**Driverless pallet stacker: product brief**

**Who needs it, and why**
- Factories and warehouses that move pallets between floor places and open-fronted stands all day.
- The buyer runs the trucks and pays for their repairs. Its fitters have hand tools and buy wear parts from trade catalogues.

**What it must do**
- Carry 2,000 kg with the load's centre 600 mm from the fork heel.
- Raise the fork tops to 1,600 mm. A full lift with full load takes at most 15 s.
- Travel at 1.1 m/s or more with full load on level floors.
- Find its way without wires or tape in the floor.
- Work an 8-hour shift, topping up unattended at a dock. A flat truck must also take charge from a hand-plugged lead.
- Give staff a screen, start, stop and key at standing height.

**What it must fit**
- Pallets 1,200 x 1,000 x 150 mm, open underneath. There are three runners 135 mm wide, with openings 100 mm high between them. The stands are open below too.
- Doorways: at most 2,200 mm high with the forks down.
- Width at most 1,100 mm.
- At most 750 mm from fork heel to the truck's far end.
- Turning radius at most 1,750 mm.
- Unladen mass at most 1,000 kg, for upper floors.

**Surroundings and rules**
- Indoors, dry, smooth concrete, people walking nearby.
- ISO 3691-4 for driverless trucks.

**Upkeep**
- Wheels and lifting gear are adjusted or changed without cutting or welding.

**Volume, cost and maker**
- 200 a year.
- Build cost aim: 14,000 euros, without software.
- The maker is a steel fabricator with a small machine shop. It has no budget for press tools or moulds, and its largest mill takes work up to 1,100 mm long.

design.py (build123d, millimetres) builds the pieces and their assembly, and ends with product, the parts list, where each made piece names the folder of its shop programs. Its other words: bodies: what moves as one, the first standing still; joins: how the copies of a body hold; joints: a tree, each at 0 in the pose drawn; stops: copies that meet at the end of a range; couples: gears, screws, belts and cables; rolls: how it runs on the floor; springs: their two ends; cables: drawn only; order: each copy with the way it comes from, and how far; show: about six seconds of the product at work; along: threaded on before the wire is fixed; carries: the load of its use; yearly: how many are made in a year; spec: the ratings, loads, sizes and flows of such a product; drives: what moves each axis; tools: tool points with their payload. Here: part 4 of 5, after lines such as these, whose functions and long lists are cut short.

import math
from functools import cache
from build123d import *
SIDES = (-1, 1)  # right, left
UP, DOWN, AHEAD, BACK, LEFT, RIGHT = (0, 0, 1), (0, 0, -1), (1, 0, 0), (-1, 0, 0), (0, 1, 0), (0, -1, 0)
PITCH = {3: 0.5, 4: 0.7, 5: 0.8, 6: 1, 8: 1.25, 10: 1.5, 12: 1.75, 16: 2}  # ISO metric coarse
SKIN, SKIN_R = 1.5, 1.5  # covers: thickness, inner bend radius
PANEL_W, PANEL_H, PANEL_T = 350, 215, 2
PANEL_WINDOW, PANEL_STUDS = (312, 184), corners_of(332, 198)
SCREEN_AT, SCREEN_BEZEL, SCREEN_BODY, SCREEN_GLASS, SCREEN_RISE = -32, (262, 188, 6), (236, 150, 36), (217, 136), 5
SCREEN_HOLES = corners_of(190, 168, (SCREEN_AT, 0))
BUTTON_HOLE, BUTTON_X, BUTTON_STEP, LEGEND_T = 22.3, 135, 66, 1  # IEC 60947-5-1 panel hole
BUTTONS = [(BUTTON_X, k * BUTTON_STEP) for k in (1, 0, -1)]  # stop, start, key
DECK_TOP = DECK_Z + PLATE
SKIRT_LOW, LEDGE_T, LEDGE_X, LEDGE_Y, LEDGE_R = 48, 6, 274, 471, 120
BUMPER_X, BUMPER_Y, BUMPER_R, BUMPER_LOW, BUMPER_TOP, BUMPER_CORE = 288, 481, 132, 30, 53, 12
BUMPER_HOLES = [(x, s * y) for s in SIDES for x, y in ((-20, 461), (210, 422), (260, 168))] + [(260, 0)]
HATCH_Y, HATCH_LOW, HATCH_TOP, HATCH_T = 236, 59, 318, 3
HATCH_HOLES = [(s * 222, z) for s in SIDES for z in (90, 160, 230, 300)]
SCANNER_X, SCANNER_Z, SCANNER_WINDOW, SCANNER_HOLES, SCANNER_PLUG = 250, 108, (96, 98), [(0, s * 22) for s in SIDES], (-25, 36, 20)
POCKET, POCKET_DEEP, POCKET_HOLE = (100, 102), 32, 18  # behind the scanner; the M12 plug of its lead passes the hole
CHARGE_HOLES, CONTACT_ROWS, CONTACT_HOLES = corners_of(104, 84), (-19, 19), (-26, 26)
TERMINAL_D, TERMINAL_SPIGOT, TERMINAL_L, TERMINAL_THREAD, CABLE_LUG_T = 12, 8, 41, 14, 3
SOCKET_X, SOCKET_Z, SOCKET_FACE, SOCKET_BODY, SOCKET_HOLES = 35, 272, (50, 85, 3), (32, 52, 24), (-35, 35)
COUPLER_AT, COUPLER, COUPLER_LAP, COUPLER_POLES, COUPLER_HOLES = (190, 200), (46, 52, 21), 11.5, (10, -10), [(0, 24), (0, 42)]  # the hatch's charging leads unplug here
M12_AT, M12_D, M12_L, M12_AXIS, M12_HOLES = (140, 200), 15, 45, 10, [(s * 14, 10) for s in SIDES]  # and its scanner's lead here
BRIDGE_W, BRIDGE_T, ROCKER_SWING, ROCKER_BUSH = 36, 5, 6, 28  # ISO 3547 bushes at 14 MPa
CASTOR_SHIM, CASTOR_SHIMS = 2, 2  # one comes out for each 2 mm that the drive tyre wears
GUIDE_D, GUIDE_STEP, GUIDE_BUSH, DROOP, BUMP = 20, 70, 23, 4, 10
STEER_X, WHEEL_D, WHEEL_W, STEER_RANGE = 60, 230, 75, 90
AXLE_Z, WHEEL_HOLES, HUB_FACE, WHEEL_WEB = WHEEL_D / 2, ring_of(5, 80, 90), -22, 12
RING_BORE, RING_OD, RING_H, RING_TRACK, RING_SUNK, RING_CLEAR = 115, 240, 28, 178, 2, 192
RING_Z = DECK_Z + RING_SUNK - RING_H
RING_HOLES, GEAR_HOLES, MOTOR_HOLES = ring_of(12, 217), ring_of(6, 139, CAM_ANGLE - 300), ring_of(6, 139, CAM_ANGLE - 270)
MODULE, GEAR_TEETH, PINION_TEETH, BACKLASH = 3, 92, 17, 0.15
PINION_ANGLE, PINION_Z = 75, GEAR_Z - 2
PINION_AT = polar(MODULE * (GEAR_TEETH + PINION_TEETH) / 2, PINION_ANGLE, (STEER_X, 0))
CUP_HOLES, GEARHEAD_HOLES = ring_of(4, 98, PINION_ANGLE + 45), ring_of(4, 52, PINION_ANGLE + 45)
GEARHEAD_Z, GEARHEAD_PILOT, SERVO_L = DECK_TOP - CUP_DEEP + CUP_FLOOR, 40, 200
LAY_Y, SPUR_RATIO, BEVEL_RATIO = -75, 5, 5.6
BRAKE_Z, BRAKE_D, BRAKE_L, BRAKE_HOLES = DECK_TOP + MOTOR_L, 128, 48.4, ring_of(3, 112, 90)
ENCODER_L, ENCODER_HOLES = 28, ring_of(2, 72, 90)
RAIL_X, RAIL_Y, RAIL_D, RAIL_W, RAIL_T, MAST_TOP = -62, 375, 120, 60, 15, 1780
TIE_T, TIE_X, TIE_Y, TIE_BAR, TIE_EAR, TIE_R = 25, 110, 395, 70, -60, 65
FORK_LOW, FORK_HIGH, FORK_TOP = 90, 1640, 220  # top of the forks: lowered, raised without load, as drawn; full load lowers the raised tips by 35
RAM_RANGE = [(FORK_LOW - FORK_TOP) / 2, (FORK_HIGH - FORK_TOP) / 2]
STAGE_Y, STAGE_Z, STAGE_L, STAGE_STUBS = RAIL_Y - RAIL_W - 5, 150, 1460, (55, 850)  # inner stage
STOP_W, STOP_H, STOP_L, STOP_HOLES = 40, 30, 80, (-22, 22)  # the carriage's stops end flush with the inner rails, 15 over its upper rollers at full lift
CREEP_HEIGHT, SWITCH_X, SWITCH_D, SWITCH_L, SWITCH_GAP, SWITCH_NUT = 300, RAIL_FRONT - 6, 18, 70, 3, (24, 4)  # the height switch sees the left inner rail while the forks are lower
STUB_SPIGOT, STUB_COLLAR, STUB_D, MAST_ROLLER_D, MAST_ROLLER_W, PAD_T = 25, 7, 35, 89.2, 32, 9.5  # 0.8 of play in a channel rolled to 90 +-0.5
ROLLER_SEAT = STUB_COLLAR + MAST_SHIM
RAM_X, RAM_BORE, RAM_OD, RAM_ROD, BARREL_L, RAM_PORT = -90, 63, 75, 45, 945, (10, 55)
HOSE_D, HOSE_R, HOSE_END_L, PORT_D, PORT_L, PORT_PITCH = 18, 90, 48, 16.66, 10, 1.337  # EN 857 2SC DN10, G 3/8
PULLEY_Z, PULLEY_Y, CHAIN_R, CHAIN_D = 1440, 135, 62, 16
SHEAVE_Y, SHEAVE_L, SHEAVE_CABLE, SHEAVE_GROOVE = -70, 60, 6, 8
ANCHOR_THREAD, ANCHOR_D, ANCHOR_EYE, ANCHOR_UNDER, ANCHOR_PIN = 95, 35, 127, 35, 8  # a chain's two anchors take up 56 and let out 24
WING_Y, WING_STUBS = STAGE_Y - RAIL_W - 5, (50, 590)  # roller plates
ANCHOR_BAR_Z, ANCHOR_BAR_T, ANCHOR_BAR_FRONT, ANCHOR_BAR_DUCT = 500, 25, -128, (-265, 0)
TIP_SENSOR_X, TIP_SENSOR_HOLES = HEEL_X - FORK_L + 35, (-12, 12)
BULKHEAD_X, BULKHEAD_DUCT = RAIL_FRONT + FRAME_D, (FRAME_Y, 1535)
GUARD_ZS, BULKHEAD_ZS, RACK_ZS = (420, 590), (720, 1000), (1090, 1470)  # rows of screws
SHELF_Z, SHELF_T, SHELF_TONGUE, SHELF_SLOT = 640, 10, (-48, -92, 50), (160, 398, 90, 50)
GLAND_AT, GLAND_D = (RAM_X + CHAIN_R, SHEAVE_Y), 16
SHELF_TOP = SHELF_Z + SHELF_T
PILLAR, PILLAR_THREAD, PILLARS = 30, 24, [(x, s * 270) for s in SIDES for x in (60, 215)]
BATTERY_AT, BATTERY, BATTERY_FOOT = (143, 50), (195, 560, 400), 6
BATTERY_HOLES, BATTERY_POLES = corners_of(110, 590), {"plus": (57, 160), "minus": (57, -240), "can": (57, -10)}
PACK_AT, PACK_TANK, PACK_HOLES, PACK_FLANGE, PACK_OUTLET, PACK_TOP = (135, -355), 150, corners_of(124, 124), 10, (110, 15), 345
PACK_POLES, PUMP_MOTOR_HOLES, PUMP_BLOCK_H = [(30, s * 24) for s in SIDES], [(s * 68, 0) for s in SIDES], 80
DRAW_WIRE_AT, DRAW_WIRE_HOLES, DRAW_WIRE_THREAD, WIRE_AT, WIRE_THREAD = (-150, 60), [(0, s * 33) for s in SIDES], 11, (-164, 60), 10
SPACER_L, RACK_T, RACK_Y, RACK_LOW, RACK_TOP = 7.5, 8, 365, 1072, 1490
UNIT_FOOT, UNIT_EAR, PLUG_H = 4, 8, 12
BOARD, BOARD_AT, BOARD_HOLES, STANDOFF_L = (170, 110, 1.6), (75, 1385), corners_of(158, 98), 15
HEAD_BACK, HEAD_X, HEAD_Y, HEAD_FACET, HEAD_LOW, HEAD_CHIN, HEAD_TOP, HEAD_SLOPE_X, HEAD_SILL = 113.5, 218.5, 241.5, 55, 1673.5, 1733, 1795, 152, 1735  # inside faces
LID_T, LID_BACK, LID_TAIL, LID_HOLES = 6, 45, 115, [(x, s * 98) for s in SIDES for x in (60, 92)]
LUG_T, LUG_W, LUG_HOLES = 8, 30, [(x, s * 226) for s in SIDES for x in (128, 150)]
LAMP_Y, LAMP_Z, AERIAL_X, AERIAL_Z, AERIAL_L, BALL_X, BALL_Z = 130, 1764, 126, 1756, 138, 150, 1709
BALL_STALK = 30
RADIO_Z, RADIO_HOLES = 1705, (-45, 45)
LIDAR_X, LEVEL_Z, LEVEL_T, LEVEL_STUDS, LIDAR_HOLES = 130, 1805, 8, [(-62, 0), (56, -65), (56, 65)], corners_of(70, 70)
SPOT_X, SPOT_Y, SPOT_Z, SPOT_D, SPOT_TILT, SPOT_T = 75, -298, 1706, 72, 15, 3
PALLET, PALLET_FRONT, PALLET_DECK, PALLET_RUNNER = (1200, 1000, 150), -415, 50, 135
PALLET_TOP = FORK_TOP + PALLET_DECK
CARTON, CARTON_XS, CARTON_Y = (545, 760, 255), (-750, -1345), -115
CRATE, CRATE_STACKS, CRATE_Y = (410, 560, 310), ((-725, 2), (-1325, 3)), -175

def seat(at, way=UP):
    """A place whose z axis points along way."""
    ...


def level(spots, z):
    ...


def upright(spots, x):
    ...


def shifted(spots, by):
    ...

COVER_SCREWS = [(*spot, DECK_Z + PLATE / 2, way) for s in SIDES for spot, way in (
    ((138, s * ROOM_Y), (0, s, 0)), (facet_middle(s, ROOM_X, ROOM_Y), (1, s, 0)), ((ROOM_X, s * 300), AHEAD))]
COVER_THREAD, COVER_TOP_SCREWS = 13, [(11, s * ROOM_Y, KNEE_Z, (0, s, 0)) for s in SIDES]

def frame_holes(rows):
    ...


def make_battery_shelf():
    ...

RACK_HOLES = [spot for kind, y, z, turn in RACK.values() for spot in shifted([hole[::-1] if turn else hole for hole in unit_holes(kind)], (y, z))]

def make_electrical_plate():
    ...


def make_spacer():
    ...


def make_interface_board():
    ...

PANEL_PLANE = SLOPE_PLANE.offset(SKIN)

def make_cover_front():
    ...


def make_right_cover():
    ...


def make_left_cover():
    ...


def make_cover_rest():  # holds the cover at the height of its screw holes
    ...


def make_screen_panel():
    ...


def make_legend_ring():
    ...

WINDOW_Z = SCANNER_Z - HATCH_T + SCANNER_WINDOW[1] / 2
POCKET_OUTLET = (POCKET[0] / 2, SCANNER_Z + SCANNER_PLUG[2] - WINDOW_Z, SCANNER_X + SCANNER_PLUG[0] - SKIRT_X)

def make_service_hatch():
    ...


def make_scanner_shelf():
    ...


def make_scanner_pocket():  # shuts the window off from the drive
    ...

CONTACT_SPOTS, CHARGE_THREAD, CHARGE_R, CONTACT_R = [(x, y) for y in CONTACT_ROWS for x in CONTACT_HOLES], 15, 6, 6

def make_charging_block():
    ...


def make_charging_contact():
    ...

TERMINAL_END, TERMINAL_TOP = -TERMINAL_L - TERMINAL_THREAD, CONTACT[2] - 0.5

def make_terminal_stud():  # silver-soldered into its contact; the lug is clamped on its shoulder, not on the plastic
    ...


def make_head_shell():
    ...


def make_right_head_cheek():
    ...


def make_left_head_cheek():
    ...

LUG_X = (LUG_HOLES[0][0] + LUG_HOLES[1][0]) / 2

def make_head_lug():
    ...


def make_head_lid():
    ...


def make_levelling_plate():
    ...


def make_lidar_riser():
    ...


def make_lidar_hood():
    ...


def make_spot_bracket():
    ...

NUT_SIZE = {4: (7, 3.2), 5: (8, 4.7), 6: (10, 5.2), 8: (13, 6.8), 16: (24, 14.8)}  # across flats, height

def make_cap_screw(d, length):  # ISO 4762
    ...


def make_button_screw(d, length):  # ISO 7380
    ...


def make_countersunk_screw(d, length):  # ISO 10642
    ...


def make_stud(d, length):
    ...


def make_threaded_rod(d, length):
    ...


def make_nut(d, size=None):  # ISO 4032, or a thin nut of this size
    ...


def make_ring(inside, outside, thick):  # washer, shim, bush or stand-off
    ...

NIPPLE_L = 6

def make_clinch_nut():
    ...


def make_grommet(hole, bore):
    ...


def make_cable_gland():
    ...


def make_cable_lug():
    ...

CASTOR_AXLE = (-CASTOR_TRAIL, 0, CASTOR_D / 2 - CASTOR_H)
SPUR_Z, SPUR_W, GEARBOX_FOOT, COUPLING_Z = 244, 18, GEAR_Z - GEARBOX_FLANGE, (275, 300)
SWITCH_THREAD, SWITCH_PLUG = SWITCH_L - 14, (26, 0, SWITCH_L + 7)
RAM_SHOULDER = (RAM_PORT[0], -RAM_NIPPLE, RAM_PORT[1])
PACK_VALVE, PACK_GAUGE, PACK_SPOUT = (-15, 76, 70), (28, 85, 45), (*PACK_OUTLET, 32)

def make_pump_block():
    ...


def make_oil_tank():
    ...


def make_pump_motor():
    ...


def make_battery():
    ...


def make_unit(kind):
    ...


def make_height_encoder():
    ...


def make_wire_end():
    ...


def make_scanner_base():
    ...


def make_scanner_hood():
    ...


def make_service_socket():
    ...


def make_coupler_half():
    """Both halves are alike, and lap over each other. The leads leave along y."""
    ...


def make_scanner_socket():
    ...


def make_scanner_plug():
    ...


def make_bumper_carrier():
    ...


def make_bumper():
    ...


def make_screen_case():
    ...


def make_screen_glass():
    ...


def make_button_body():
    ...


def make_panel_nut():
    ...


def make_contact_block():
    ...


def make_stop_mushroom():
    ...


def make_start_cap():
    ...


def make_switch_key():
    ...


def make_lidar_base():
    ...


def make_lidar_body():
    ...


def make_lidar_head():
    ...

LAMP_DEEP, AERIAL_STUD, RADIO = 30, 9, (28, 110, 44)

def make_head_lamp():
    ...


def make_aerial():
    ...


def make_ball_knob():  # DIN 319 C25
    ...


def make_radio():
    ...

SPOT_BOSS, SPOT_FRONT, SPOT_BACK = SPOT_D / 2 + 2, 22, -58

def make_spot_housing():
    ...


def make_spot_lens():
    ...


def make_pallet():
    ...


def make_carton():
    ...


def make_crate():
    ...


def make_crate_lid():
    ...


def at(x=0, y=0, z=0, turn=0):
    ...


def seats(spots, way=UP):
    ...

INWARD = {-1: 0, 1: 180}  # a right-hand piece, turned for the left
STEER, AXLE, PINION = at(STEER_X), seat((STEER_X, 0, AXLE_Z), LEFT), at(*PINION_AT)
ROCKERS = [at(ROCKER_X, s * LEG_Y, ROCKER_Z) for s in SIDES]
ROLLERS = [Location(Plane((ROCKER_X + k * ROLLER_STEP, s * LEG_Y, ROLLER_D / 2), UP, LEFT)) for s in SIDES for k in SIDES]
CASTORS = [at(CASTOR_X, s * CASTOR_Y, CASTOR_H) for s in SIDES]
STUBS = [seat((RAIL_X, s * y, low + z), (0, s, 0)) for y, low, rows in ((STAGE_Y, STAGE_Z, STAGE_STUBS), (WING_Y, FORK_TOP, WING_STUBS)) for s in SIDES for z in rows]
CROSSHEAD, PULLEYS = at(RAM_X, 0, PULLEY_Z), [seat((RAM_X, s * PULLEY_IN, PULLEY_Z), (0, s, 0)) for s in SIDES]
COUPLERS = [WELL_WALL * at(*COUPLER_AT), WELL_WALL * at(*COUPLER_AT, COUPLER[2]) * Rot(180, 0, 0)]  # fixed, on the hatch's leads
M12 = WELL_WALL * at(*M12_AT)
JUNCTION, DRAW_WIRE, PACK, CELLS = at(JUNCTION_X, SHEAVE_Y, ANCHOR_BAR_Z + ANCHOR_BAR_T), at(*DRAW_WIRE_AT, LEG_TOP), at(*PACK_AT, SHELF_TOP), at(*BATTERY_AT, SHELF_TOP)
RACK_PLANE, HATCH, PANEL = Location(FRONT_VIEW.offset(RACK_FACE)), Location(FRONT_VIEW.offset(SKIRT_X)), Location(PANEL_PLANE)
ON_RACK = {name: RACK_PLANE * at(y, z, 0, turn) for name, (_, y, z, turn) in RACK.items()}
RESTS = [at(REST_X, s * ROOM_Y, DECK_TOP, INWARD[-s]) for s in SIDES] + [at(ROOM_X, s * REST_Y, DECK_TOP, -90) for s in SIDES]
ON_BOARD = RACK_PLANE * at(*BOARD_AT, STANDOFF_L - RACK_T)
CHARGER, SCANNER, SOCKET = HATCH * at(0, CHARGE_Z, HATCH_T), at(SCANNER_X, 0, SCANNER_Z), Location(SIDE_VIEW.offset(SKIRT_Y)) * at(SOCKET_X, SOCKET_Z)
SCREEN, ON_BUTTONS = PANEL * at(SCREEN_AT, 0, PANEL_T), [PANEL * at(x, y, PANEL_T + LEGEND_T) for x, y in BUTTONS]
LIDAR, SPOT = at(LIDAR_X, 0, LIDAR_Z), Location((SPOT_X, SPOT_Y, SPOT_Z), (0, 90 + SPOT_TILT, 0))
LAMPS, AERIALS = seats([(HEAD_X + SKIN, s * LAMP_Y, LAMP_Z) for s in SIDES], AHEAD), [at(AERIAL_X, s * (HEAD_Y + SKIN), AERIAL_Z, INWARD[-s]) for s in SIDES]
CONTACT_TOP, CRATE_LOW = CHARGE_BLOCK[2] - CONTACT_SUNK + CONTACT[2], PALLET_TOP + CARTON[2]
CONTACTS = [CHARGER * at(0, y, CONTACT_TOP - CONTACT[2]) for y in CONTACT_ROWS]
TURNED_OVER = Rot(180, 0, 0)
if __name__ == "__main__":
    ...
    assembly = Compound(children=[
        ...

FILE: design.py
        *[place * make_button_screw(6, 10) for place in seats(upright(frame_holes(GUARD_ZS + BULKHEAD_ZS), BULKHEAD_X + SKIN), AHEAD)],  # Frame screw
        *[seat((x, y, z), -Vector(way)) * at(z=SKIN) * make_clinch_nut() for x, y, z, way in COVER_TOP_SCREWS],  # Clinch nut
        at(z=SHELF_Z) * make_battery_shelf(),  # Battery shelf-1
        *[at(x, y, SHELF_TOP) * make_countersunk_screw(10, 30) for x, y in PILLARS],  # Shelf screw
        at(*GLAND_AT, SHELF_TOP) * make_cable_gland(),  # Cable gland-1
        at(*WIRE_AT, ANCHOR_BAR_Z) * make_wire_end(),  # Wire end-1
        DRAW_WIRE * make_height_encoder(),  # Height encoder-1
        *[DRAW_WIRE * at(x, y, UNIT_FOOT) * make_cap_screw(5, 12) for x, y in DRAW_WIRE_HOLES],  # Height encoder screw
        PACK * make_pump_block(),  # Pump block-1
        PACK * make_oil_tank(),  # Oil tank-1
        PACK * make_pump_motor(),  # Pump motor-1
        *[PACK * at(x, y, PUMP_BLOCK_H + 8) * make_cap_screw(6, 20) for x, y in PUMP_MOTOR_HOLES],  # Pump motor screw
        *[PACK * at(x, y, PACK_FLANGE) * make_cap_screw(8, 20) for x, y in PACK_HOLES],  # Pump screw
        CELLS * make_battery(),  # Battery-1
        *[CELLS * at(x, y, BATTERY_FOOT) * make_cap_screw(10, 16) for x, y in BATTERY_HOLES],  # Battery screw
        RACK_PLANE * at(0, RACK_LOW, -RACK_T) * make_electrical_plate(),  # Electrical plate-1
        *[RACK_PLANE * at(y, z, -RACK_T - SPACER_L) * make_spacer() for y, z in frame_holes(RACK_ZS)],  # Spacer
        *[RACK_PLANE * at(y, z) * make_cap_screw(6, 25) for y, z in frame_holes(RACK_ZS)],  # Plate screw
        ON_RACK["pump"] * make_unit("pump"),  # Pump controller-1
        ON_RACK["traction"] * make_unit("traction"),  # Traction controller-1
        ON_RACK["steering"] * make_unit("steering"),  # Steering controller-1
        *[ON_RACK[name] * make_unit("contactor") for name in ("main", "charge")],  # Contactor
        ON_RACK["fuse"] * make_unit("fuse"),  # Main fuse-1
        ON_RACK["drives"] * make_unit("fuses"),  # Drive fuses-1
        ON_RACK["branches"] * make_unit("fuses"),  # Branch fuses-1
        ON_RACK["panel"] * make_unit("connector"),  # Panel connector-1
        ON_RACK["computer"] * make_unit("computer"),  # Computer-1
        ON_RACK["safety"] * make_unit("safety"),  # Safety controller-1
        ON_RACK["converter"] * make_unit("converter"),  # Converter-1
        ON_RACK["sounder"] * make_unit("sounder"),  # Sounder-1
        *[RACK_PLANE * at(y, z, UNIT_FOOT) * make_cap_screw(5, 12) for y, z in RACK_HOLES],  # Unit screw
        ON_BOARD * make_interface_board(),  # Interface board-1
        *[ON_BOARD * at(x, y, -STANDOFF_L) * make_ring(3, 4.2, STANDOFF_L) for x, y in BOARD_HOLES],  # Stand-off
        *[ON_BOARD * at(x, y, BOARD[2]) * make_cap_screw(3, 8) for x, y in BOARD_HOLES],  # Board screw

        at() * make_bumper_carrier(),  # Bumper carrier-1
        at() * make_bumper(),  # Bumper-1
        *[at(x, y, SKIRT_LOW + LEDGE_T) * make_button_screw(6, 16) for x, y in BUMPER_HOLES],  # Bumper screw
        HATCH * make_service_hatch(),  # Service hatch-1
        *[HATCH * at(y, z, HATCH_T) * make_button_screw(6, 12) for y, z in HATCH_HOLES],  # Hatch screw
        SCANNER * at(z=-HATCH_T) * make_scanner_shelf(),  # Scanner shelf-1
        HATCH * at(0, WINDOW_Z) * make_scanner_pocket(),  # Scanner pocket-1
        HATCH * at(0, WINDOW_Z) * seat(POCKET_OUTLET, AHEAD) * make_grommet(POCKET_HOLE, 6),  # Scanner grommet-1
        SCANNER * make_scanner_base(),  # Scanner base-1
        SCANNER * make_scanner_hood(),  # Scanner hood-1
        *[SCANNER * place * make_button_screw(4, 8) for place in seats(level(SCANNER_HOLES, -HATCH_T), DOWN)],  # Scanner screw
        CHARGER * make_charging_block(),  # Charging block-1
        *[CHARGER * place * make_button_screw(6, 16) for place in seats(level(CHARGE_HOLES, -HATCH_T), DOWN)],  # Charging block screw
        *[place * make_charging_contact() for place in CONTACTS],  # Charging contact
        *[place * make_terminal_stud() for place in CONTACTS],  # Terminal stud
        *[place * at(z=-TERMINAL_L) * make_cable_lug() for place in CONTACTS],  # Cable lug
        *[place * at(z=-TERMINAL_L - CABLE_LUG_T) * TURNED_OVER * make_nut(8) for place in CONTACTS],  # Terminal nut
        *[CHARGER * at(x, y, CONTACT_TOP) * make_countersunk_screw(5, 45) for x, y in CONTACT_SPOTS],  # Contact screw
        *[CHARGER * place * make_nut(5) for place in seats(level(CONTACT_SPOTS, 0), DOWN)],  # Contact nut
        COUPLERS[0] * make_coupler_half(),  # Hatch socket-1
        COUPLERS[1] * make_coupler_half(),  # Hatch plug-1
        *[COUPLERS[0] * at(x, y, COUPLER[2]) * make_cap_screw(5, 30) for x, y in COUPLER_HOLES],  # Hatch socket screw
        M12 * make_scanner_socket(),  # Scanner socket-1
        M12 * seat((0, 0, M12_AXIS), LEFT) * make_scanner_plug(),  # Scanner plug-1
        *[M12 * at(x, y, UNIT_FOOT) * make_cap_screw(4, 12) for x, y in M12_HOLES],  # Scanner socket screw
        SOCKET * make_service_socket(),  # Service socket-1
        *[SOCKET * at(0, y, SOCKET_FACE[2]) * make_button_screw(4, 10) for y in SOCKET_HOLES],  # Socket screw

        at() * make_cover_front(),  # Cover front-1
        at() * make_right_cover(),  # Right cover-1
        at() * make_left_cover(),  # Left cover-1
        *[place * make_cover_rest() for place in RESTS],  # Cover rest
        *[seat((x, y, z), way) * at(z=SKIN) * make_button_screw(5, 12) for x, y, z, way in COVER_SCREWS + COVER_TOP_SCREWS],  # Cover screw
        PANEL * make_screen_panel(),  # Screen panel-1
        *[PANEL * place * make_stud(4, 12) for place in seats(level(PANEL_STUDS, PANEL_T), DOWN)],  # Panel stud
        *[PANEL * place * make_nut(4) for place in seats(level(PANEL_STUDS, -SKIN), DOWN)],  # Panel nut
        SCREEN * make_screen_case(),  # Screen case-1
        SCREEN * make_screen_glass(),  # Screen glass-1
        *[PANEL * place * make_button_screw(4, 6) for place in seats(level(SCREEN_HOLES, 0), DOWN)],  # Screen screw
        *[place * at(z=-LEGEND_T) * make_legend_ring() for place in ON_BUTTONS],  # Legend ring
        ON_BUTTONS[0] * make_button_body(),  # Stop button body-1
        ON_BUTTONS[0] * make_stop_mushroom(),  # Stop button head-1
        ON_BUTTONS[1] * make_button_body(),  # Start button body-1
        ON_BUTTONS[1] * make_start_cap(),  # Start button cap-1
        ON_BUTTONS[2] * make_button_body(),  # Key switch body-1
        ON_BUTTONS[2] * make_switch_key(),  # Key switch key-1
        *[PANEL * place * make_panel_nut() for place in seats(level(BUTTONS, 0), DOWN)],  # Button nut
        ON_BUTTONS[0] * make_contact_block(),  # Stop button contacts-1
        ON_BUTTONS[1] * make_contact_block(),  # Start button contacts-1
        ON_BUTTONS[2] * make_contact_block(),  # Key switch contacts-1

        at() * make_head_shell(),  # Head shell-1
        at() * make_right_head_cheek(),  # Right head cheek-1
        at() * make_left_head_cheek(),  # Left head cheek-1
        *[at(LUG_X, s * (HEAD_Y - LUG_W / 2), MAST_TOP - LUG_T, INWARD[-s]) * make_head_lug() for s in SIDES],  # Head lug
        at(z=MAST_TOP) * make_head_lid(),  # Head lid-1
        *[at(x, y, MAST_TOP + LID_T) * make_cap_screw(8, 25) for x, y in LID_HOLES],  # Lid screw
        *[at(x, y, MAST_TOP + LID_T) * make_button_screw(5, 12) for x, y in LUG_HOLES],  # Lug screw
        *[place * make_head_lamp() for place in LAMPS],  # Head lamp
        *[place * at(z=-SKIN) * TURNED_OVER * make_panel_nut() for place in LAMPS],  # Lamp nut
        *[place * make_aerial() for place in AERIALS],  # Aerial
        *[place * seat((0, -SKIN, 0), RIGHT) * make_nut(6) for place in AERIALS],  # Aerial nut
        seat((BALL_X, HEAD_Y + SKIN, BALL_Z), LEFT) * make_ring(6.4, 10, BALL_STALK),  # Knob stalk-1
        seat((BALL_X, HEAD_Y + SKIN + BALL_STALK, BALL_Z), LEFT) * make_ball_knob(),  # Ball knob-1
        seat((BALL_X, HEAD_Y, BALL_Z), RIGHT) * make_button_screw(6, 40),  # Knob screw-1
        at(HEAD_BACK, 0, RADIO_Z) * make_radio(),  # Radio-1
        *[seat((HEAD_BACK - SKIN, y, RADIO_Z), BACK) * make_button_screw(4, 8) for y in RADIO_HOLES],  # Radio screw
        *[at(LIDAR_X + x, y, MAST_TOP + 40.5) * make_threaded_rod(6, 40) for x, y in LEVEL_STUDS],  # Levelling stud
        *[at(LIDAR_X + x, y, z) * make_nut(6) for z in (MAST_TOP + LID_T, LEVEL_Z - NUT_SIZE[6][1], LEVEL_Z + LEVEL_T) for x, y in LEVEL_STUDS],  # Levelling nut
        at(LIDAR_X, 0, LEVEL_Z) * make_levelling_plate(),  # Levelling plate-1
        at(LIDAR_X, 0, LEVEL_Z + LEVEL_T) * make_lidar_riser(),  # Lidar riser-1
        LIDAR * at(z=-SKIN) * make_lidar_hood(),  # Lidar hood-1
        LIDAR * make_lidar_base(),  # Lidar base-1
        LIDAR * make_lidar_body(),  # Lidar body-1
        LIDAR * make_lidar_head(),  # Lidar head-1
        *[at(LIDAR_X) * place * make_cap_screw(5, 75) for place in seats(level(LIDAR_HOLES, LEVEL_Z), DOWN)],  # Lidar screw
        at(SPOT_X, SPOT_Y, MAST_TOP - TIE_T) * make_spot_bracket(),  # Spot bracket-1
        seat((SPOT_X, SPOT_Y, MAST_TOP - TIE_T - SPOT_T), DOWN) * make_cap_screw(8, 16),  # Bracket screw-1
        SPOT * make_spot_housing(),  # Spot housing-1
        SPOT * make_spot_lens(),  # Spot lens-1
        *[SPOT * seat((0, s * (SPOT_BOSS + SPOT_T), 0), (0, s, 0)) * make_button_screw(6, 12) for s in SIDES],  # Spot screw

        at(PALLET_FRONT - PALLET[0] / 2, 0, PALLET_TOP - PALLET[2]) * make_pallet(),  # Pallet-1
        *[at(x, CARTON_Y, PALLET_TOP) * make_carton() for x in CARTON_XS],  # Carton
        *[at(x, CRATE_Y, CRATE_LOW + k * CRATE[2]) * make_crate() for x, count in CRATE_STACKS for k in range(count)],  # Crate
        *[at(x, CRATE_Y, CRATE_LOW + count * CRATE[2]) * make_crate_lid() for x, count in CRATE_STACKS],  # Crate lid
    ])


# Bill of materials

S235, S355, DC01, C45, CRMO, ALU = "mild steel S235", "structural steel S355", "steel DC01", "steel C45", "alloy steel 42CrMo4", "aluminium 6061-T6"
GREY, BLACK, ORANGE, ZINC, DARK = "#b9babd paint", "#232326 paint", "#f07d1a paint", "zinc steel", "black plastic"
MADE = {  # count, material, finish
    "Yoke": (1, S355, GREY), "Leg cheek": (4, S355, GREY), "Leg bridge": (2, S235, GREY), "Gusset": (2, S355, GREY),
    "Outer rail": (2, S355, GREY), "Top tie": (1, S355, GREY), "Well side": (2, S355, GREY), "Well back": (1, S355, GREY), "Deck": (1, S355, GREY),
    "Right skirt": (1, S235, GREY), "Left skirt": (1, S235, GREY), "Bumper ledge": (1, S235, GREY), "Castor shelf": (2, S355, GREY),
    "Frame bar": (2, S235, GREY), "Pillar": (4, S235, GREY),
    "Rocker plate": (4, S355, ZINC), "Rocker pin": (2, CRMO, "steel"), "Roller pin": (4, CRMO, "steel"),
    "Castor carrier": (2, S355, ZINC), "Castor guide": (4, C45, "steel"), "Castor spring": (4, "spring steel", "steel"),
    "Steering gear": (1, C45, "steel"), "Steering pinion": (1, CRMO, "steel"), "Gearhead cup": (1, C45, "blackened steel"),
    "Motor adapter": (1, ALU, "aluminium"), "Steering cam": (1, S355, ZINC),
    "Inner rail": (2, S355, GREY), "Lower tie": (1, S355, GREY), "Upper tie": (1, S355, GREY), "Stub axle": (8, S355, "steel"), "Thrust pad": (8, "phosphor bronze", "bronze"),
    "Crosshead": (1, C45, "blackened steel"), "Pulley pin": (1, CRMO, "steel"), "Chain pulley": (2, C45, "blackened steel"),
    "Cable sheave": (1, "acetal (POM)", "white plastic"), "Chain anchor": (4, CRMO, "blackened steel"),
    "Fork": (2, S355, BLACK), "Fork doubler": (4, S355, BLACK), "Carriage plate": (1, S355, BLACK), "Toe plate": (1, S355, BLACK), "Heel post": (4, S355, BLACK), "Carriage cap": (1, S235, BLACK),
    "Backrest hoop": (1, S235, BLACK), "Roller plate": (2, S355, BLACK), "Anchor bar": (1, S355, BLACK),
    "Motor guard": (1, DC01, GREY), "Bulkhead": (1, DC01, GREY), "Battery shelf": (1, S235, GREY), "Electrical plate": (1, ALU, "aluminium"),
    "Spacer": (4, ALU, "aluminium"), "Interface board": (1, "FR4", "green plastic"),
    "Service hatch": (1, S235, GREY), "Scanner shelf": (1, S235, GREY), "Scanner pocket": (1, DC01, GREY),
    "Charging block": (1, "acetal (POM)", "#1f9a55 plastic"), "Charging contact": (2, "copper", "copper"), "Terminal stud": (2, "copper", "copper"),
    "Cover front": (1, DC01, ORANGE), "Right cover": (1, DC01, ORANGE), "Left cover": (1, DC01, ORANGE), "Screen panel": (1, DC01, BLACK),
    "Legend ring": (3, "aluminium 5052-H32", "#e6d23c paint"),
    "Head shell": (1, DC01, ORANGE), "Right head cheek": (1, DC01, ORANGE), "Left head cheek": (1, DC01, ORANGE), "Head lug": (2, S235, ORANGE), "Head lid": (1, S235, ORANGE),
    "Levelling plate": (1, ALU, "#1c1c20 anodised"), "Lidar riser": (1, ALU, "#1c1c20 anodised"), "Lidar hood": (1, DC01, "#2f8fd0 paint"), "Spot bracket": (1, S235, BLACK),
    "Leg": (2, S355, GREY), "Mast foot": (2, S355, GREY), "Fork nose": (2, S355, BLACK), "Castor shim": (2 * CASTOR_SHIMS, DC01, ZINC), "Carriage stop": (2, S355, ZINC),
    "Chain keeper": (1, S235, ZINC), "Cover rest": (4, S235, ORANGE), "Lock plate": (2, S235, ZINC),
}

STANDARD = {  # count, size
    "Castor screw": (8, "ISO4762 M10x25"), "Guide foot screw": (4, "ISO4762 M10x25"), "Droop screw": (4, "ISO4762 M10x20"), "Ring screw": (12, "ISO4762 M8x30"),
    "Gear screw": (6, "ISO4762 M8x35"), "Gearbox dowel": (1, "ISO2338 8x20"), "Gearbox screw": (6, "ISO4762 M10x35"), "Wheel screw": (5, "ISO4762 M10x30"),
    "Motor screw": (4, "ISO4762 M8x40"), "Cam screw": (2, "ISO4762 M8x45"), "Brake screw": (3, "ISO4762 M6x60"), "Encoder screw": (2, "ISO4762 M4x10"),
    "Cup screw": (4, "ISO4762 M8x20"), "Gearhead screw": (4, "ISO4762 M5x16"), "Pinion screw": (1, "ISO4762 M5x12"), "Stop pin": (2, "ISO2338 12x35"),
    "Limit screw": (4, "ISO4762 M4x16"), "Pad screw": (8, "ISO10642 M8x25"), "Seat pin": (1, "ISO2338 20x35"), "Stay screw": (2, "ISO4762 M8x25"),
    "Crosshead screw": (4, "ISO10642 M12x35"), "Stop screw": (4, "ISO4762 M12x55"), "Keeper screw": (2, "ISO4762 M8x55"),
    "Rod screw": (1, "ISO4762 M8x16"), "Pin set screw": (1, "ISO4026 M10x16"), "Terminal nut": (2, "ISO4032 M8"), "Anchor lock nut": (4, "ISO4035 M16"),
    "Lock screw": (4, "ISO7380 M6x12"), "Hatch socket screw": (2, "ISO4762 M5x30"), "Scanner socket screw": (2, "ISO4762 M4x12"),
    "Pump motor screw": (2, "ISO4762 M6x20"), "Anchor nut": (4, "ISO4032 M16"), "Junction screw": (2, "ISO4762 M5x12"), "Heel sensor screw": (4, "ISO7380 M5x20"),
    "Tip sensor screw": (4, "ISO10642 M4x12"), "Frame screw": (8, "ISO7380 M6x10"), "Clinch nut": (2, "CLINCH M5"), "Shelf screw": (4, "ISO10642 M10x30"),
    "Height encoder screw": (2, "ISO4762 M5x12"), "Pump screw": (4, "ISO4762 M8x20"), "Battery screw": (4, "ISO4762 M10x16"), "Plate screw": (4, "ISO4762 M6x25"),
    "Unit screw": (len(RACK_HOLES), "ISO4762 M5x12"), "Stand-off": (4, "STANDOFF M3x15"), "Board screw": (4, "ISO4762 M3x8"), "Bumper screw": (7, "ISO7380 M6x16"),
    "Hatch screw": (len(HATCH_HOLES), "ISO7380 M6x12"), "Scanner screw": (2, "ISO7380 M4x8"), "Charging block screw": (4, "ISO7380 M6x16"), "Contact screw": (4, "ISO10642 M5x45"),
    "Contact nut": (4, "ISO4032 M5"), "Socket screw": (2, "ISO7380 M4x10"), "Cover screw": (8, "ISO7380 M5x12"), "Panel stud": (4, "STUD M4x12"),
    "Panel nut": (4, "ISO4032 M4"), "Screen screw": (4, "ISO7380 M4x6"), "Lid screw": (4, "ISO4762 M8x25"), "Lug screw": (4, "ISO7380 M5x12"),
    "Aerial nut": (2, "ISO4032 M6"), "Knob screw": (1, "ISO7380 M6x40"), "Radio screw": (2, "ISO7380 M4x8"), "Levelling stud": (3, "ROD M6x40"),
    "Levelling nut": (9, "ISO4032 M6"), "Lidar screw": (4, "ISO4762 M5x75"), "Bracket screw": (1, "ISO4762 M8x16"), "Spot screw": (2, "ISO7380 M6x12"),
    "Saddle screw": (6, "ISO7380 M4x8"), "Roller bearing inner": (8, "BEARING 6204"), "Roller bearing outer": (8, "BEARING 6204"),
}


def threads(d, starts, way, depth, male=False, pitch=None):
    return {"threads": [{"male": male, "d": d, "pitch": pitch or PITCH.get(d, 1.5), "from": list(start), "to": list(Vector(start) + Vector(way) * depth)} for start in starts]}


CASTOR = "heavy-duty swivel castor, welded fork, plate 135 x 110, polyurethane on cast iron 100 x 50, 500 kg"
SLEWING = "bolted crossed roller bearing 115 x 240 x 28, static 135 kN"
GEARBOX = "vertical spur and bevel wheel gearbox 28:1, 400 N m, 1200 kg wheel load"
WHEEL, MOTOR = "drive wheel 230 x 75, polyurethane on steel", "permanent-magnet servo motor 24 V 1.5 kW, 3000 rpm, 4.8 N m"
# The brake gives 336 N m at the wheel, which the gearbox bears, and 2.8 m/s2 to the empty truck, which tips at 3.6. With the forks over 300 the safety controller
# holds it to 0.3 m/s: at full lift it would take a dead stop from 0.7 m/s to tip it
BRAKE = "spring-applied brake 12 N m, 24 V, bore 20, 128 x 48.4"
ENCODER = "hollow-shaft safety encoder 58 mm, bore 12, PL d: single-turn absolute 17 bit for commutation, and sine-cosine 1024 lines for safe speed and direction"
SERVO = "servo motor 24 V 400 W, 1.27 N m, with multi-turn absolute safety encoder (PL d, two outputs) and 40:1 planetary head"
MAST_ROLLER, PULLEY_BEARINGS = "mast roller bearing 35 x 89.2 x 32", "ball bearing 6208-2RS, 40 x 80 x 18"
CYLINDER, POWER_PACK = "single-acting hydraulic cylinder 63 / 45 x 775, 200 bar, with burst valve", "hydraulic power pack 24 V 3 kW, 11 l/min, relief 160 bar, proportional lowering valve, pressure transmitter 250 bar 0-10 V"
SCANNER_UNIT, LIDAR_UNIT, SCREEN_UNIT = "safety laser scanner 270 deg, 24 V 4 W, two outputs, switched fields, fixed lead with M12 plug", "navigation lidar 360 deg, 24 V 10 W", "touch panel 10 inch, 24 V 8 W"
STOP, START, KEY = "mushroom emergency stop button 22 mm, latching, 2 NC", "industrial push button 22 mm, momentary, 1 NO", "panel key switch 22 mm, 2 positions, 1 NO"
SPOTLIGHT, LAMP = "blue LED warning spotlight 24 V 6 W", "LED signal lamp 22 mm, 24 V 0.5 W, with its fixing ring"
BALL_SEAT = "spherical plain thrust bearing GE20-AW, 20 x 55 x 20, PTFE lined, static 150 kN"
HATCH_COUPLER, SCANNER_COUPLER = "two-pole battery connector pair 120 A, keyed, for 35 mm2", "M12 connector pair, 8 poles, its socket in a screw-on holder"
SWITCH_UNIT = "inductive safety switch M18 x 1, 24 V, PL d, two outputs, sensing distance 5 mm, with its two nuts"
EDGE = "safety bumper edge, rubber on an aluminium carrier, normally closed"
BARREL = threads(22, [(0, 0, 0)], DOWN, 12, male=True)
CONTROLS = {"Stop button": STOP, "Start button": START, "Key switch": KEY}
SPRINGY, PROP = {"flexible": True}, {"prop": True}
BOUGHT = {  # count, as sold, material, finish, grams, more
    "Rocker bush": (4, "wrapped bronze bush 25 x 28 x 12 with grease pockets, ISO 3547", "phosphor bronze", "bronze", 12),
    "Grease nipple": (4, "flush grease nipple M6, DIN 3405 A", "steel", ZINC, 2, threads(6, [(0, 0, 0)], DOWN, NIPPLE_L, male=True)),
    "Split pin": (4, "split pin ISO1234 3.2 x 25, zinc-plated steel", "mild steel", ZINC, 1.7, {"set": True}),
    "Pin circlip": (2, "shaft circlip DIN 471 40 x 1.75", "spring steel", "blackened steel", 6, SPRINGY),
    "Sheave circlip": (1, "shaft circlip DIN 471 50 x 2", "spring steel", "blackened steel", 10, SPRINGY),
    "Pulley circlip": (2, "bore circlip DIN 472 80 x 2.5", "spring steel", "blackened steel", 24, SPRINGY),
    "Anchor circlip": (4, "shaft circlip DIN 471 8 x 0.8", "spring steel", "blackened steel", 0.24, SPRINGY),
    "Anchor pin": (4, "hardened anchor pin for leaf chain BL634, headed", "bearing steel", "steel", 17),
    "Load roller": (4, "pallet truck load roller 80 x 90, polyurethane on steel, for 6204", "steel", "#a8402a plastic", 1150),
    "Roller shim": (8, "shim ring 20 x 28 x 2, steel, DIN 988", "steel", "steel", 4.7), "Mast shim": (8, "shim ring 35 x 45 x 1, steel, DIN 988", "steel", "steel", 4.9),
    "Castor plate": (2, CASTOR, "steel", ZINC, 1300), "Castor fork": (2, CASTOR, "steel", ZINC, 1050), "Castor wheel": (2, CASTOR, "polyurethane", "#a8402a plastic", 1400),
    "Spring pin": (8, "slotted spring pin ISO 8752 5 x 40, heavy duty, 17.54 kN", "spring steel", "blackened steel", 3.7),
    "Roller spacer": (4, "bearing spacer tube 20.2 x 26 x 62", "steel", "steel", 102), "Keeper sleeve": (2, "spacer sleeve 8.4 x 16 x 34", "steel", ZINC, 39),
    "Stay sleeve": (2, "spacer sleeve 8.4 x 12 x 12", "steel", ZINC, 5.4), "Stay washer": (2, "large washer ISO7093 M8, 24 x 2", "steel", ZINC, 6.2),
    "Seat ball": (2, BALL_SEAT, "bearing steel", "steel", 120), "Seat cup": (2, BALL_SEAT, "bearing steel", "steel", 130),
    "Hose end": (2, "crimped hose end DN10 with G 3/8 swivel nut", "steel", ZINC, 85, threads(PORT_D, [(0, 0, 0)], UP, PORT_L + 1, pitch=PORT_PITCH)),
    "Guide bush": (8, "wrapped composite bush 20 x 23 x 15", "steel", "tin-plated steel", 11.4),
    "Droop washer": (4, "large washer ISO7093 M10, 30 x 2.5", "steel", ZINC, 12), "Pinion washer": (1, "penny washer M5, 25 x 1.5", "steel", ZINC, 5.5),
    "Slewing outer ring": (1, SLEWING, "bearing steel", "steel", 3971),
    "Slewing inner ring": (1, SLEWING, "bearing steel", "steel", 2829, threads(8, level(GEAR_HOLES + MOTOR_HOLES, 0), UP, RING_H)),
    "Gearbox housing": (1, GEARBOX, "cast iron", "#3c4650 paint", 10500), "Gearbox input": (1, GEARBOX, "steel", "steel", 200), "Gearbox lay shaft": (1, GEARBOX, "steel", "steel", 2000),
    "Gearbox output": (1, GEARBOX, "steel", "steel", 3400, threads(10, level(WHEEL_HOLES, HUB_FACE), DOWN, 21)),
    "Drive wheel centre": (1, WHEEL, "steel", "#3c4650 paint", 4700), "Drive tyre": (1, WHEEL, "polyurethane", "#a8402a plastic", 1200),
    "Traction stator": (1, MOTOR, "steel", "black paint", 8200, threads(6, level(BRAKE_HOLES, BRAKE_Z), DOWN, 16)), "Traction rotor": (1, MOTOR, "steel", "steel", 3800),
    "Brake body": (1, BRAKE, "steel", ZINC, 2344, threads(4, level(ENCODER_HOLES, BRAKE_L), DOWN, 10)), "Brake disc": (1, BRAKE, "steel", "blackened steel", 255),
    "Encoder case": (1, ENCODER, "aluminium", "aluminium", 160), "Encoder hub": (1, ENCODER, "steel", "steel", 40),
    "Steering servo": (1, SERVO, "aluminium", "black paint", 2400, threads(5, level(GEARHEAD_HOLES, 0), UP, 12)),
    "Steering output": (1, SERVO, "steel", "steel", 220, threads(5, [(0, 0, PINION_Z + 0.5 - GEARHEAD_Z)], UP, 14)),
    "Pinion key": (1, "round-ended parallel key 5 x 5 x 25", "steel", "steel", 4.7),
    "Limit sensor": (2, "inductive proximity sensor, flat, 24 V, sensing distance 4 mm", "PBT", "#e0b020 plastic", 25),
    "Height switch": (1, SWITCH_UNIT, "brass", "nickel", 95, threads(SWITCH_D, [(0, 0, 0)], UP, SWITCH_THREAD, True, 1)),
    "Switch nut": (2, SWITCH_UNIT, "brass", "nickel", 8, threads(SWITCH_D, [(0, 0, 0)], UP, SWITCH_NUT[1], pitch=1)),
    "Mast roller inner": (8, MAST_ROLLER, "bearing steel", "steel", 400), "Mast roller outer": (8, MAST_ROLLER, "bearing steel", "steel", 820),
    "Pulley bearing inner": (4, PULLEY_BEARINGS, "bearing steel", "steel", 160), "Pulley bearing outer": (4, PULLEY_BEARINGS, "bearing steel", "steel", 210),
    "Cylinder barrel": (1, CYLINDER, "steel", "black paint", 14100, threads(PORT_D, [RAM_SHOULDER], RIGHT, PORT_L, True, PORT_PITCH)),
    "Cylinder rod": (1, CYLINDER, "steel", "chrome", 11700),
    "Junction box": (1, "sensor distribution box, 4 x M12", "PBT", DARK, 150),
    "Heel sensor": (2, "photoelectric pallet sensor 24 V, angled head, background suppression", "PBT", "#8c2430 plastic", 75),
    "Tip sensor": (2, "photoelectric safety obstacle sensor 24 V, time of flight, 2 m, two outputs", "PBT", DARK, 40, threads(4, [(0, y, 0) for y in TIP_SENSOR_HOLES], DOWN, 9)),
    "Hose grommet": (1, "rubber grommet for a 35 mm hole, 35 x 28", "rubber", "black rubber", 4), "Mast grommet": (1, "rubber grommet for a 35 mm hole, 35 x 28", "rubber", "black rubber", 4),
    "Scanner grommet": (1, "split rubber grommet for an 18 mm hole, 18 x 6", "rubber", "black rubber", 2.2),
    "Cable saddle": (3, "cable clamp, two-hole saddle 22 mm", "PA6", DARK, 2.1), "Cable lug": (2, "tubular cable lug 35 mm2, M8, tinned copper", "copper", "tin-plated copper", 18),
    "Cable gland": (1, "screw-in strain relief M16 x 1.5 for 6 mm cable, without locknut", "PA6", "grey plastic", 6.4, threads(GLAND_D, [(0, 0, 0)], DOWN, 7, male=True, pitch=1.5)),
    "Wire end": (1, "wire end fitting M4", "stainless steel", "steel", 4.7, threads(4, [(0, 0, 0)], UP, WIRE_THREAD - 3, male=True)),
    "Height encoder": (1, "draw-wire encoder 2000 mm, CAN, 24 V", "aluminium", "aluminium", 300),
    "Pump block": (1, POWER_PACK, "aluminium", "aluminium", 5500,
                   {"threads": threads(6, level(PUMP_MOTOR_HOLES, PUMP_BLOCK_H), DOWN, 16)["threads"] + threads(PORT_D, [PACK_SPOUT], DOWN, PORT_L, True, PORT_PITCH)["threads"]}),
    "Oil tank": (1, POWER_PACK, "HDPE", "white plastic", 4200), "Pump motor": (1, POWER_PACK, "steel", "black paint", 12000),
    "Battery": (1, "lithium iron phosphate battery 24 V 210 Ah, with isolator, BMS protection and thermistors", "steel", "#2a2f36 paint", 62000),
    "Pump controller": (1, "DC pump motor controller 24 V 250 A, with precharge and enable input", "aluminium", "aluminium", 1200),
    "Traction controller": (1, "three-phase controller 24 V, 80 A, 220 A peak, with precharge and safe torque off", "aluminium", "aluminium", 2200),
    "Steering controller": (1, "three-phase controller 24 V, 22 A, 60 A peak, with precharge and safe torque off", "aluminium", "aluminium", 700),
    "Contactor": (2, "DC contactor 250 A with mirror contact, coil 24 V 12 W", "PBT", DARK, 550), "Main fuse": (1, "bolted fuse 250 A in its holder", "PBT", DARK, 150),
    "Drive fuses": (1, "bus bar holder with three MIDI fuses, 30 A, 100 A and 175 A", "PBT", DARK, 220),
    "Branch fuses": (1, "bus bar holder with three MIDI fuses, 125 A, 15 A and 60 A", "PBT", DARK, 220),
    "Panel connector": (1, "keyed, latching 24-pole connector with its terminal module", "PA6", "grey plastic", 150),
    "Computer": (1, "navigation computer 24 V 35 W, passively cooled", "aluminium", "dark grey paint", 1600), "Safety controller": (1, "safety controller PL e, 24 V 8 W, 20 inputs, two encoder inputs, eight monitored outputs", "PC", "#e8c31e plastic", 500),
    "Converter": (1, "isolated DC converter 24 V to 24 V 200 W, fused", "aluminium", "aluminium", 500), "Sounder": (1, "warning sounder 24 V 3 W", "ABS", DARK, 90),
    "Bumper": (1, EDGE, "rubber", "#38383a rubber", 750), "Bumper carrier": (1, EDGE, "aluminium", "aluminium", 1400, threads(6, level(BUMPER_HOLES, SKIRT_LOW), DOWN, BUMPER_CORE)),
    "Scanner base": (1, SCANNER_UNIT, "aluminium", "#4f9fd8 paint", 180, threads(4, level(SCANNER_HOLES, 0), UP, 8)), "Scanner hood": (1, SCANNER_UNIT, "PC", DARK, 70),
    "Service socket": (1, "panel charging socket 24 V 50 A, two poles and a pilot switch that the plug opens, keyed and touch-proof", "PA6", DARK, 70),
    "Hatch socket": (1, HATCH_COUPLER, "PC", "red plastic", 75), "Hatch plug": (1, HATCH_COUPLER, "PC", "red plastic", 75),
    "Scanner socket": (1, SCANNER_COUPLER, "PA6", DARK, 20), "Scanner plug": (1, SCANNER_COUPLER, "PA6", DARK, 14),
    "Screen case": (1, SCREEN_UNIT, "ABS", "#3a3d42 plastic", 900, threads(4, level(shifted(SCREEN_HOLES, (-SCREEN_AT, 0)), 0), UP, 5)),
    "Screen glass": (1, SCREEN_UNIT, "glass", "#aab4bc plastic", 150),
    "Stop button body": (1, STOP, "PA6", DARK, 14, BARREL), "Stop button head": (1, STOP, "PA6", "red plastic", 14),
    "Start button body": (1, START, "PA6", "chrome", 12, BARREL), "Start button cap": (1, START, "PC", "#2d5a35 plastic", 2.5),
    "Key switch body": (1, KEY, "PA6", DARK, 12, BARREL), "Key switch key": (1, KEY, "zinc", "chrome", 24),
    "Button nut": (3, "fixing ring M22 x 1.5", "PA6", "grey plastic", 4, threads(22, [(0, 0, 0)], UP, 5)),
    "Lamp nut": (2, LAMP, "PA6", "grey plastic", 4, threads(22, [(0, 0, 0)], UP, 5)),
    **{f"{name} contacts": (1, sold, "PA6", "grey plastic", 28) for name, sold in CONTROLS.items()},
    "Head lamp": (2, LAMP, "PC", "#2b2b33 plastic", 20, BARREL),
    "Aerial": (2, "Wi-Fi whip aerial with elbow, bulkhead mount", "TPE", "#30303c plastic", 25, threads(6, [(0, 0, 0)], RIGHT, AERIAL_STUD, male=True)),
    "Ball knob": (1, "ball knob DIN 319 C25, M6, black", "bakelite", DARK, 10.8, threads(6, [(0, 0, 0)], UP, 11)),
    "Knob stalk": (1, "spacer sleeve 6.4 x 10 x 30", "aluminium", "#1c1c20 anodised", 4),
    "Radio": (1, "Wi-Fi client 24 V 5 W", "aluminium", "dark grey paint", 220, threads(4, [(0, y, 0) for y in RADIO_HOLES], AHEAD, 9)),
    "Lidar base": (1, LIDAR_UNIT, "aluminium", "#2fae9e paint", 400, threads(5, level(LIDAR_HOLES, 0), UP, 15)),
    "Lidar body": (1, LIDAR_UNIT, "ABS", "#34333a plastic", 250), "Lidar head": (1, LIDAR_UNIT, "PC", "#c8142a plastic", 150),
    "Spot housing": (1, SPOTLIGHT, "aluminium", "#17173a paint", 330, {"threads": [row for s in SIDES for row in threads(6, [(0, s * SPOT_BOSS, 0)], (0, -s, 0), 11)["threads"]]}),
    "Spot lens": (1, SPOTLIGHT, "PC", "#b8b8ff plastic", 25),
    "Pallet": (1, "plastic pallet 1200 x 1000 x 150, three runners", "HDPE", "#35e04a plastic", 14000, PROP), "Carton": (2, "filled carton", "card", "#b08a66 paint", 20000, PROP),
    "Crate": (5, "stacking crate 560 x 410 x 310", "PP", "#1463c0 plastic", 2600, PROP), "Crate lid": (2, "crate lid 560 x 410", "PP", "#1c74cf plastic", 700, PROP),
}
PLANNED = {  # threads on made pieces
    "Chain anchor": threads(16, [(0, 0, 0)], UP, ANCHOR_THREAD, male=True),
    "Terminal stud": threads(8, [(0, 0, TERMINAL_END)], UP, TERMINAL_THREAD - 2, male=True),
    "Head lid": threads(6, level(shifted(LEVEL_STUDS, (LIDAR_X, 0)), 0), UP, LID_T),
}
COUNT = {name: row[0] for table in (MADE, STANDARD, BOUGHT) for name, row in table.items()}


def every(*names):
    return [f"{name}-{k + 1}" for name in names for k in range(COUNT[name])]


def share(k, of, *names):
    """The copies that belong to the k-th of several like groups."""
    return [copy for name in names for copy in every(name)[k * COUNT[name] // of:(k + 1) * COUNT[name] // of]]


def point(place, spot=(0, 0, 0)):
    return tuple(round(v, 3) for v in (place * Location(spot)).position)


def joined(how, *pairs):
    """Joins every copy of the one piece to its own copy of the other."""
    return [[every(a)[k * COUNT[a] // most], every(b)[k * COUNT[b] // most], how] for a, b in pairs for most in [max(COUNT[a], COUNT[b])] for k in range(most)]


# Motion

HANDS, OUT, IN = {0: "right", 1: "left"}, PANEL_PLANE.z_dir, -PANEL_PLANE.z_dir
BODIES = {
    "chassis": every("Yoke"),
    "drive": every("Slewing inner ring", "Steering gear", "Gear screw", "Gearbox dowel", "Gearbox housing", "Gearbox screw", "Motor adapter", "Traction stator", "Motor screw",
                   "Steering cam", "Cam screw", "Brake body", "Brake screw", "Encoder case", "Encoder screw"),
    "wheel": every("Gearbox output", "Drive wheel centre", "Drive tyre", "Wheel screw"),
    "lay shaft": every("Gearbox lay shaft"),
    "rotor": every("Traction rotor", "Gearbox input", "Brake disc", "Encoder hub"),
    "pinion": every("Steering output", "Steering pinion", "Pinion key", "Pinion washer", "Pinion screw"),
    "stage": every("Inner rail", "Lower tie", "Upper tie", "Cylinder rod", "Crosshead", "Crosshead screw", "Rod screw", "Pulley pin", "Pin set screw", "Pulley bearing inner", "Pin circlip",
                   "Sheave circlip", "Carriage stop", "Stop screw", "Chain keeper", "Keeper sleeve", "Keeper screw") + share(1, 2, "Seat ball", "Seat cup")
    + share(0, 2, "Stub axle", "Mast shim", "Mast roller inner", "Thrust pad", "Pad screw"),
    "carriage": every("Fork", "Fork nose", "Fork doubler", "Carriage plate", "Toe plate", "Heel post", "Carriage cap", "Backrest hoop", "Roller plate", "Anchor bar", "Junction box", "Junction screw",
                      "Wire end", "Heel sensor", "Heel sensor screw", "Tip sensor", "Tip sensor screw", "Pallet", "Carton", "Crate", "Crate lid")  # the load stays on the floor for the last 10 mm down
    + share(1, 2, "Stub axle", "Mast shim", "Mast roller inner", "Thrust pad", "Pad screw", "Chain anchor", "Anchor pin", "Anchor circlip", "Anchor nut", "Anchor lock nut", "Split pin"),
    "sheave": every("Cable sheave"),
    "stop button": every("Stop button head"), "start button": every("Start button cap"), "key": every("Key switch key"),
    **{f"mast roller {k + 1}": [copy] for k, copy in enumerate(every("Mast roller outer"))},
    **{f"load roller {k + 1}": share(k, 4, "Load roller", "Roller bearing outer") for k in range(4)},
}
for k, hand in HANDS.items():
    BODIES[f"{hand} pulley"] = share(k, 2, "Chain pulley", "Pulley bearing outer", "Pulley circlip")
    BODIES[f"{hand} rocker"] = share(k, 2, "Rocker plate", "Rocker bush", "Roller pin", "Spring pin", "Roller bearing inner", "Roller spacer", "Roller shim")
    BODIES[f"{hand} castor"] = share(k, 2, "Castor carrier", "Castor shim", "Castor plate", "Castor screw", "Castor guide", "Guide foot screw", "Droop washer", "Droop screw")
    BODIES[f"{hand} castor fork"] = share(k, 2, "Castor fork")
    BODIES[f"{hand} castor wheel"] = share(k, 2, "Castor wheel")


def joint(name, kind, on, moves, where, axis, **more):
    return {"name": name, "type": kind, "on": on, "moves": moves, "at": where, "axis": axis, **more}


CARRIAGE_STOP = STAGE_Z + STAGE_L - STOP_H - FORK_TOP - WING_STUBS[1] - MAST_ROLLER_D / 2  # beyond the ram's stroke
JOINTS = [
    joint("steering", "hinge", "chassis", "drive", (STEER_X, 0, RING_Z), UP, range=[-STEER_RANGE, STEER_RANGE]),
    joint("traction", "hinge", "drive", "wheel", point(AXLE), LEFT),
    joint("lay shaft", "hinge", "drive", "lay shaft", (STEER_X, LAY_Y, SPUR_Z), UP),
    joint("rotor", "hinge", "drive", "rotor", (STEER_X, 0, DECK_TOP), UP),
    joint("pinion", "hinge", "chassis", "pinion", (*PINION_AT, PINION_Z), UP),
    joint("lift", "slide", "chassis", "stage", point(CROSSHEAD), UP, range=RAM_RANGE),
    joint("carriage", "slide", "stage", "carriage", (RAIL_X, 0, FORK_TOP), UP, range=[RAM_RANGE[0], CARRIAGE_STOP]),
    joint("sheave", "hinge", "stage", "sheave", (RAM_X, SHEAVE_Y, PULLEY_Z), LEFT),
    joint("stop button", "slide", "chassis", "stop button", point(ON_BUTTONS[0]), tuple(IN), range=[0, 5]),
    joint("start button", "slide", "chassis", "start button", point(ON_BUTTONS[1]), tuple(IN), range=[0, 4]),
    joint("key", "hinge", "chassis", "key", point(ON_BUTTONS[2]), tuple(OUT), range=[0, 90]),
    *[joint(f"mast roller {k + 1}", "hinge", "stage" if k < 4 else "carriage", f"mast roller {k + 1}", point(place, (0, 0, ROLLER_SEAT)), LEFT) for k, place in enumerate(STUBS)],
]
for k, hand in HANDS.items():
    JOINTS += [
        joint(f"{hand} pulley", "hinge", "stage", f"{hand} pulley", point(PULLEYS[k]), LEFT),
        joint(f"{hand} rocker", "hinge", "chassis", f"{hand} rocker", point(ROCKERS[k]), LEFT, range=[-ROCKER_SWING, ROCKER_SWING], holds_by="load"),
        *[joint(f"load roller {n + 1}", "hinge", f"{hand} rocker", f"load roller {n + 1}", point(ROLLERS[n]), LEFT) for n in (2 * k, 2 * k + 1)],
        joint(f"{hand} castor spring", "slide", "chassis", f"{hand} castor", point(CASTORS[k]), UP, range=[-DROOP, BUMP]),
        joint(f"{hand} castor swivel", "hinge", f"{hand} castor", f"{hand} castor fork", point(CASTORS[k]), UP),
        joint(f"{hand} castor wheel", "hinge", f"{hand} castor fork", f"{hand} castor wheel", point(CASTORS[k], CASTOR_AXLE), LEFT),
    ]
STOPS = [{"joint": "lift", "at": end, "between": ["Cylinder rod-1", "Cylinder barrel-1"]} for end in RAM_RANGE]
STOPS += [{"joint": "carriage", "at": CARRIAGE_STOP, "between": ["Mast roller outer-6", "Carriage stop-1"]}]
for k, hand in HANDS.items():
    STOPS += [{"joint": f"{hand} rocker", "at": s * ROCKER_SWING, "between": [f"Rocker plate-{2 * k + 1}", f"Leg bridge-{k + 1}"]} for s in SIDES]
    STOPS += [{"joint": f"{hand} castor spring", "at": -DROOP, "between": [f"Droop washer-{2 * k + 1}", "Deck-1"]},
              {"joint": f"{hand} castor spring", "at": BUMP, "between": [f"Castor guide-{2 * k + 1}", f"Castor shelf-{k + 1}"]}]
COUPLES = [
    {"follows": "pinion", "drive": "steering", "ratio": -GEAR_TEETH / PINION_TEETH, "between": ["Steering pinion-1", "Steering gear-1"]},
    {"follows": "lay shaft", "drive": "traction", "ratio": BEVEL_RATIO, "between": ["Gearbox lay shaft-1", "Gearbox output-1"], "unit": True},
    {"follows": "rotor", "drive": "lay shaft", "ratio": -SPUR_RATIO, "between": ["Gearbox input-1", "Gearbox lay shaft-1"], "unit": True},
    {"follows": "carriage", "drive": "lift", "ratio": 1, "cable": True},  # the chains double the ram's travel
]
JOINS = joined("weld", ("Leg", "Yoke"), ("Mast foot", "Leg"), ("Leg cheek", "Leg"), ("Leg bridge", "Leg cheek"), ("Outer rail", "Mast foot"), ("Gusset", "Outer rail"), ("Gusset", "Mast foot"),
               ("Top tie", "Outer rail"), ("Well side", "Leg"), ("Well back", "Yoke"), ("Well back", "Well side"), ("Deck", "Well side"), ("Deck", "Well back"),
               ("Deck", "Outer rail"), ("Right skirt", "Deck"), ("Left skirt", "Deck"), ("Bumper ledge", "Right skirt"), ("Bumper ledge", "Left skirt"),
               ("Castor shelf", "Well side"), ("Frame bar", "Outer rail"), ("Frame bar", "Deck"), ("Pillar", "Deck"),
               ("Lower tie", "Inner rail"), ("Upper tie", "Inner rail"), ("Fork nose", "Fork"), ("Fork doubler", "Fork"), ("Carriage plate", "Fork"),
               ("Heel post", "Carriage plate"), ("Carriage cap", "Carriage plate"), ("Backrest hoop", "Carriage cap"), ("Roller plate", "Carriage plate"),
               ("Roller plate", "Fork"), ("Toe plate", "Fork"), ("Toe plate", "Fork doubler"), ("Toe plate", "Roller plate"),
               ("Anchor bar", "Roller plate"), ("Anchor bar", "Carriage plate"), ("Scanner shelf", "Service hatch"), ("Scanner pocket", "Service hatch"),
               ("Right cover", "Cover front"), ("Left cover", "Cover front"), ("Right head cheek", "Head shell"), ("Left head cheek", "Head shell"))
JOINS += [[f"{hand.title()} {piece}-1", f"{other}-{k + 1}", "weld"] for k, hand in HANDS.items()
          for piece, other in (("skirt", "Outer rail"), ("skirt", "Well side"), ("skirt", "Castor shelf"), ("head cheek", "Head lug"))]
JOINS += [[stub, plate, "weld"] for k, plate in enumerate(every("Inner rail", "Roller plate")) for stub in share(k, 4, "Stub axle")]
JOINS += [[rest, f"{panel}-1", "weld"] for rest, panel in zip(every("Cover rest"), ("Right cover", "Left cover", "Cover front", "Cover front"))]
JOINS += joined("press", ("Spring pin", "Roller pin"), ("Roller bearing outer", "Load roller"), ("Gearbox dowel", "Gearbox housing"), ("Stop pin", "Deck"),
                ("Pulley bearing inner", "Pulley pin"), ("Pulley bearing outer", "Chain pulley"), ("Clinch nut", "Bulkhead"),
                ("Stand-off", "Electrical plate"), ("Panel stud", "Screen panel"), ("Rocker bush", "Rocker plate"), ("Seat pin", "Deck"))
JOINS += [[ring, piece, "press"] for ring, piece in zip(every("Seat ball", "Seat cup"), every("Seat pin", "Cylinder rod", "Cylinder barrel", "Crosshead"))]
JOINS += [[pin, plate, "press"] for k in HANDS for pin, plate in zip(share(k, 2, "Spring pin"), 2 * share(k, 2, "Rocker plate"))]
JOINS += [[bush, plate, "press"] for bush, plate in zip(every("Guide bush"), 2 * ["Castor shelf-1"] + 2 * ["Castor shelf-2"] + 4 * ["Deck-1"])]
JOINS += joined("snap", ("Anchor circlip", "Anchor pin")) + joined("solder", ("Terminal stud", "Charging contact"))
JOINS += joined("press", ("Gearbox input", "Traction rotor"))
JOINS += joined("press", ("Oil tank", "Pump block"))
JOINS += joined("glue", ("Screen glass", "Screen case"))  # bonded by the panel's maker
JOINS += joined("rests", ("Pallet", "Fork"), ("Carton", "Pallet"))
JOINS += [[upper, lower, "rests"] for stack in (["Carton-1", "Crate-1", "Crate-2", "Crate lid-1"], ["Carton-2", "Crate-3", "Crate-4", "Crate-5", "Crate lid-2"])
          for lower, upper in zip(stack, stack[1:])]


# Order of assembly

def put(what, way=UP, travel=120, **more):
    """what: pieces by name, copies, or a group."""
    names = [what] if isinstance(what, str) else what
    return {"put": [copy for name in names for copy in (every(name) if name in COUNT else [name])], **(more or {"from": tuple(Vector(way).normalized()), "travel": travel})}


def both(name, travel=120):
    """The right-hand copies from the right, the left-hand ones from the left."""
    return [put(share(k, 2, name), (0, s, 0), travel) for k, s in enumerate(SIDES)]


def group(name, steps, way=UP, travel=120, **more):
    return [{"group": name, "steps": steps}, put("@" + name, way, travel, **more)]


def rocker_steps(k):
    plates, bushes, shims, nipples = (share(k, 2, name) for name in ("Rocker plate", "Rocker bush", "Roller shim", "Grease nipple"))
    out = (0, SIDES[k], 0)
    steps = [put(plates[0]), put(bushes[0], RIGHT, 20), put(share(k, 2, "Roller pin"), LEFT), put(shims[::2], LEFT)]
    for n in (2 * k, 2 * k + 1):
        bearings = [put(share(2 * n + end, 8, "Roller bearing inner", "Roller bearing outer"), way, 30) for end, way in enumerate((RIGHT, LEFT))]
        steps += group(f"load roller {n + 1}", [put(f"Load roller-{n + 1}"), bearings[0], put(f"Roller spacer-{n + 1}", LEFT, 90), bearings[1]], LEFT)
    steps += [put(shims[1::2], LEFT, 30), put(plates[1], LEFT, 30), put(bushes[1], LEFT, 20), put(share(k, 2, "Spring pin"), UP, 60)]
    pin = group(f"{HANDS[k]} rocker pin", [put(f"Rocker pin-{k + 1}"), put(nipples[0], out, 20), put(nipples[1], -Vector(out), 20)], out, 170)
    return group(f"{HANDS[k]} rocker", steps, DOWN) + pin + [put(f"Lock plate-{k + 1}", AHEAD, 20), put(share(k, 2, "Lock screw"), out, 20)]


def castor_steps(k):
    steps = [put(share(k, 2, "Castor carrier")), put(share(k, 2, "Castor guide")), put(share(k, 2, "Guide foot screw"), DOWN, 40), put(share(k, 2, "Castor spring"), UP, 220),
             *[put(shim, DOWN) for shim in reversed(share(k, 2, "Castor shim"))],
             put(share(k, 2, "Castor plate", "Castor fork", "Castor wheel"), DOWN), *[put(share(k, 2, "Castor screw")[n::2], path=[(0, 0, -27), (0, 80 * s, 0)]) for n, s in enumerate(SIDES)]]
    return group(f"{HANDS[k]} castor", steps, DOWN, 350)


def roller_steps(half):
    return [put(share(2 * half + k, 4, *names), (0, s, 0), 60) for names in (["Stub axle"], ["Mast shim"], ["Mast roller inner", "Mast roller outer"], ["Thrust pad"], ["Pad screw"])
            for k, s in enumerate(SIDES)]
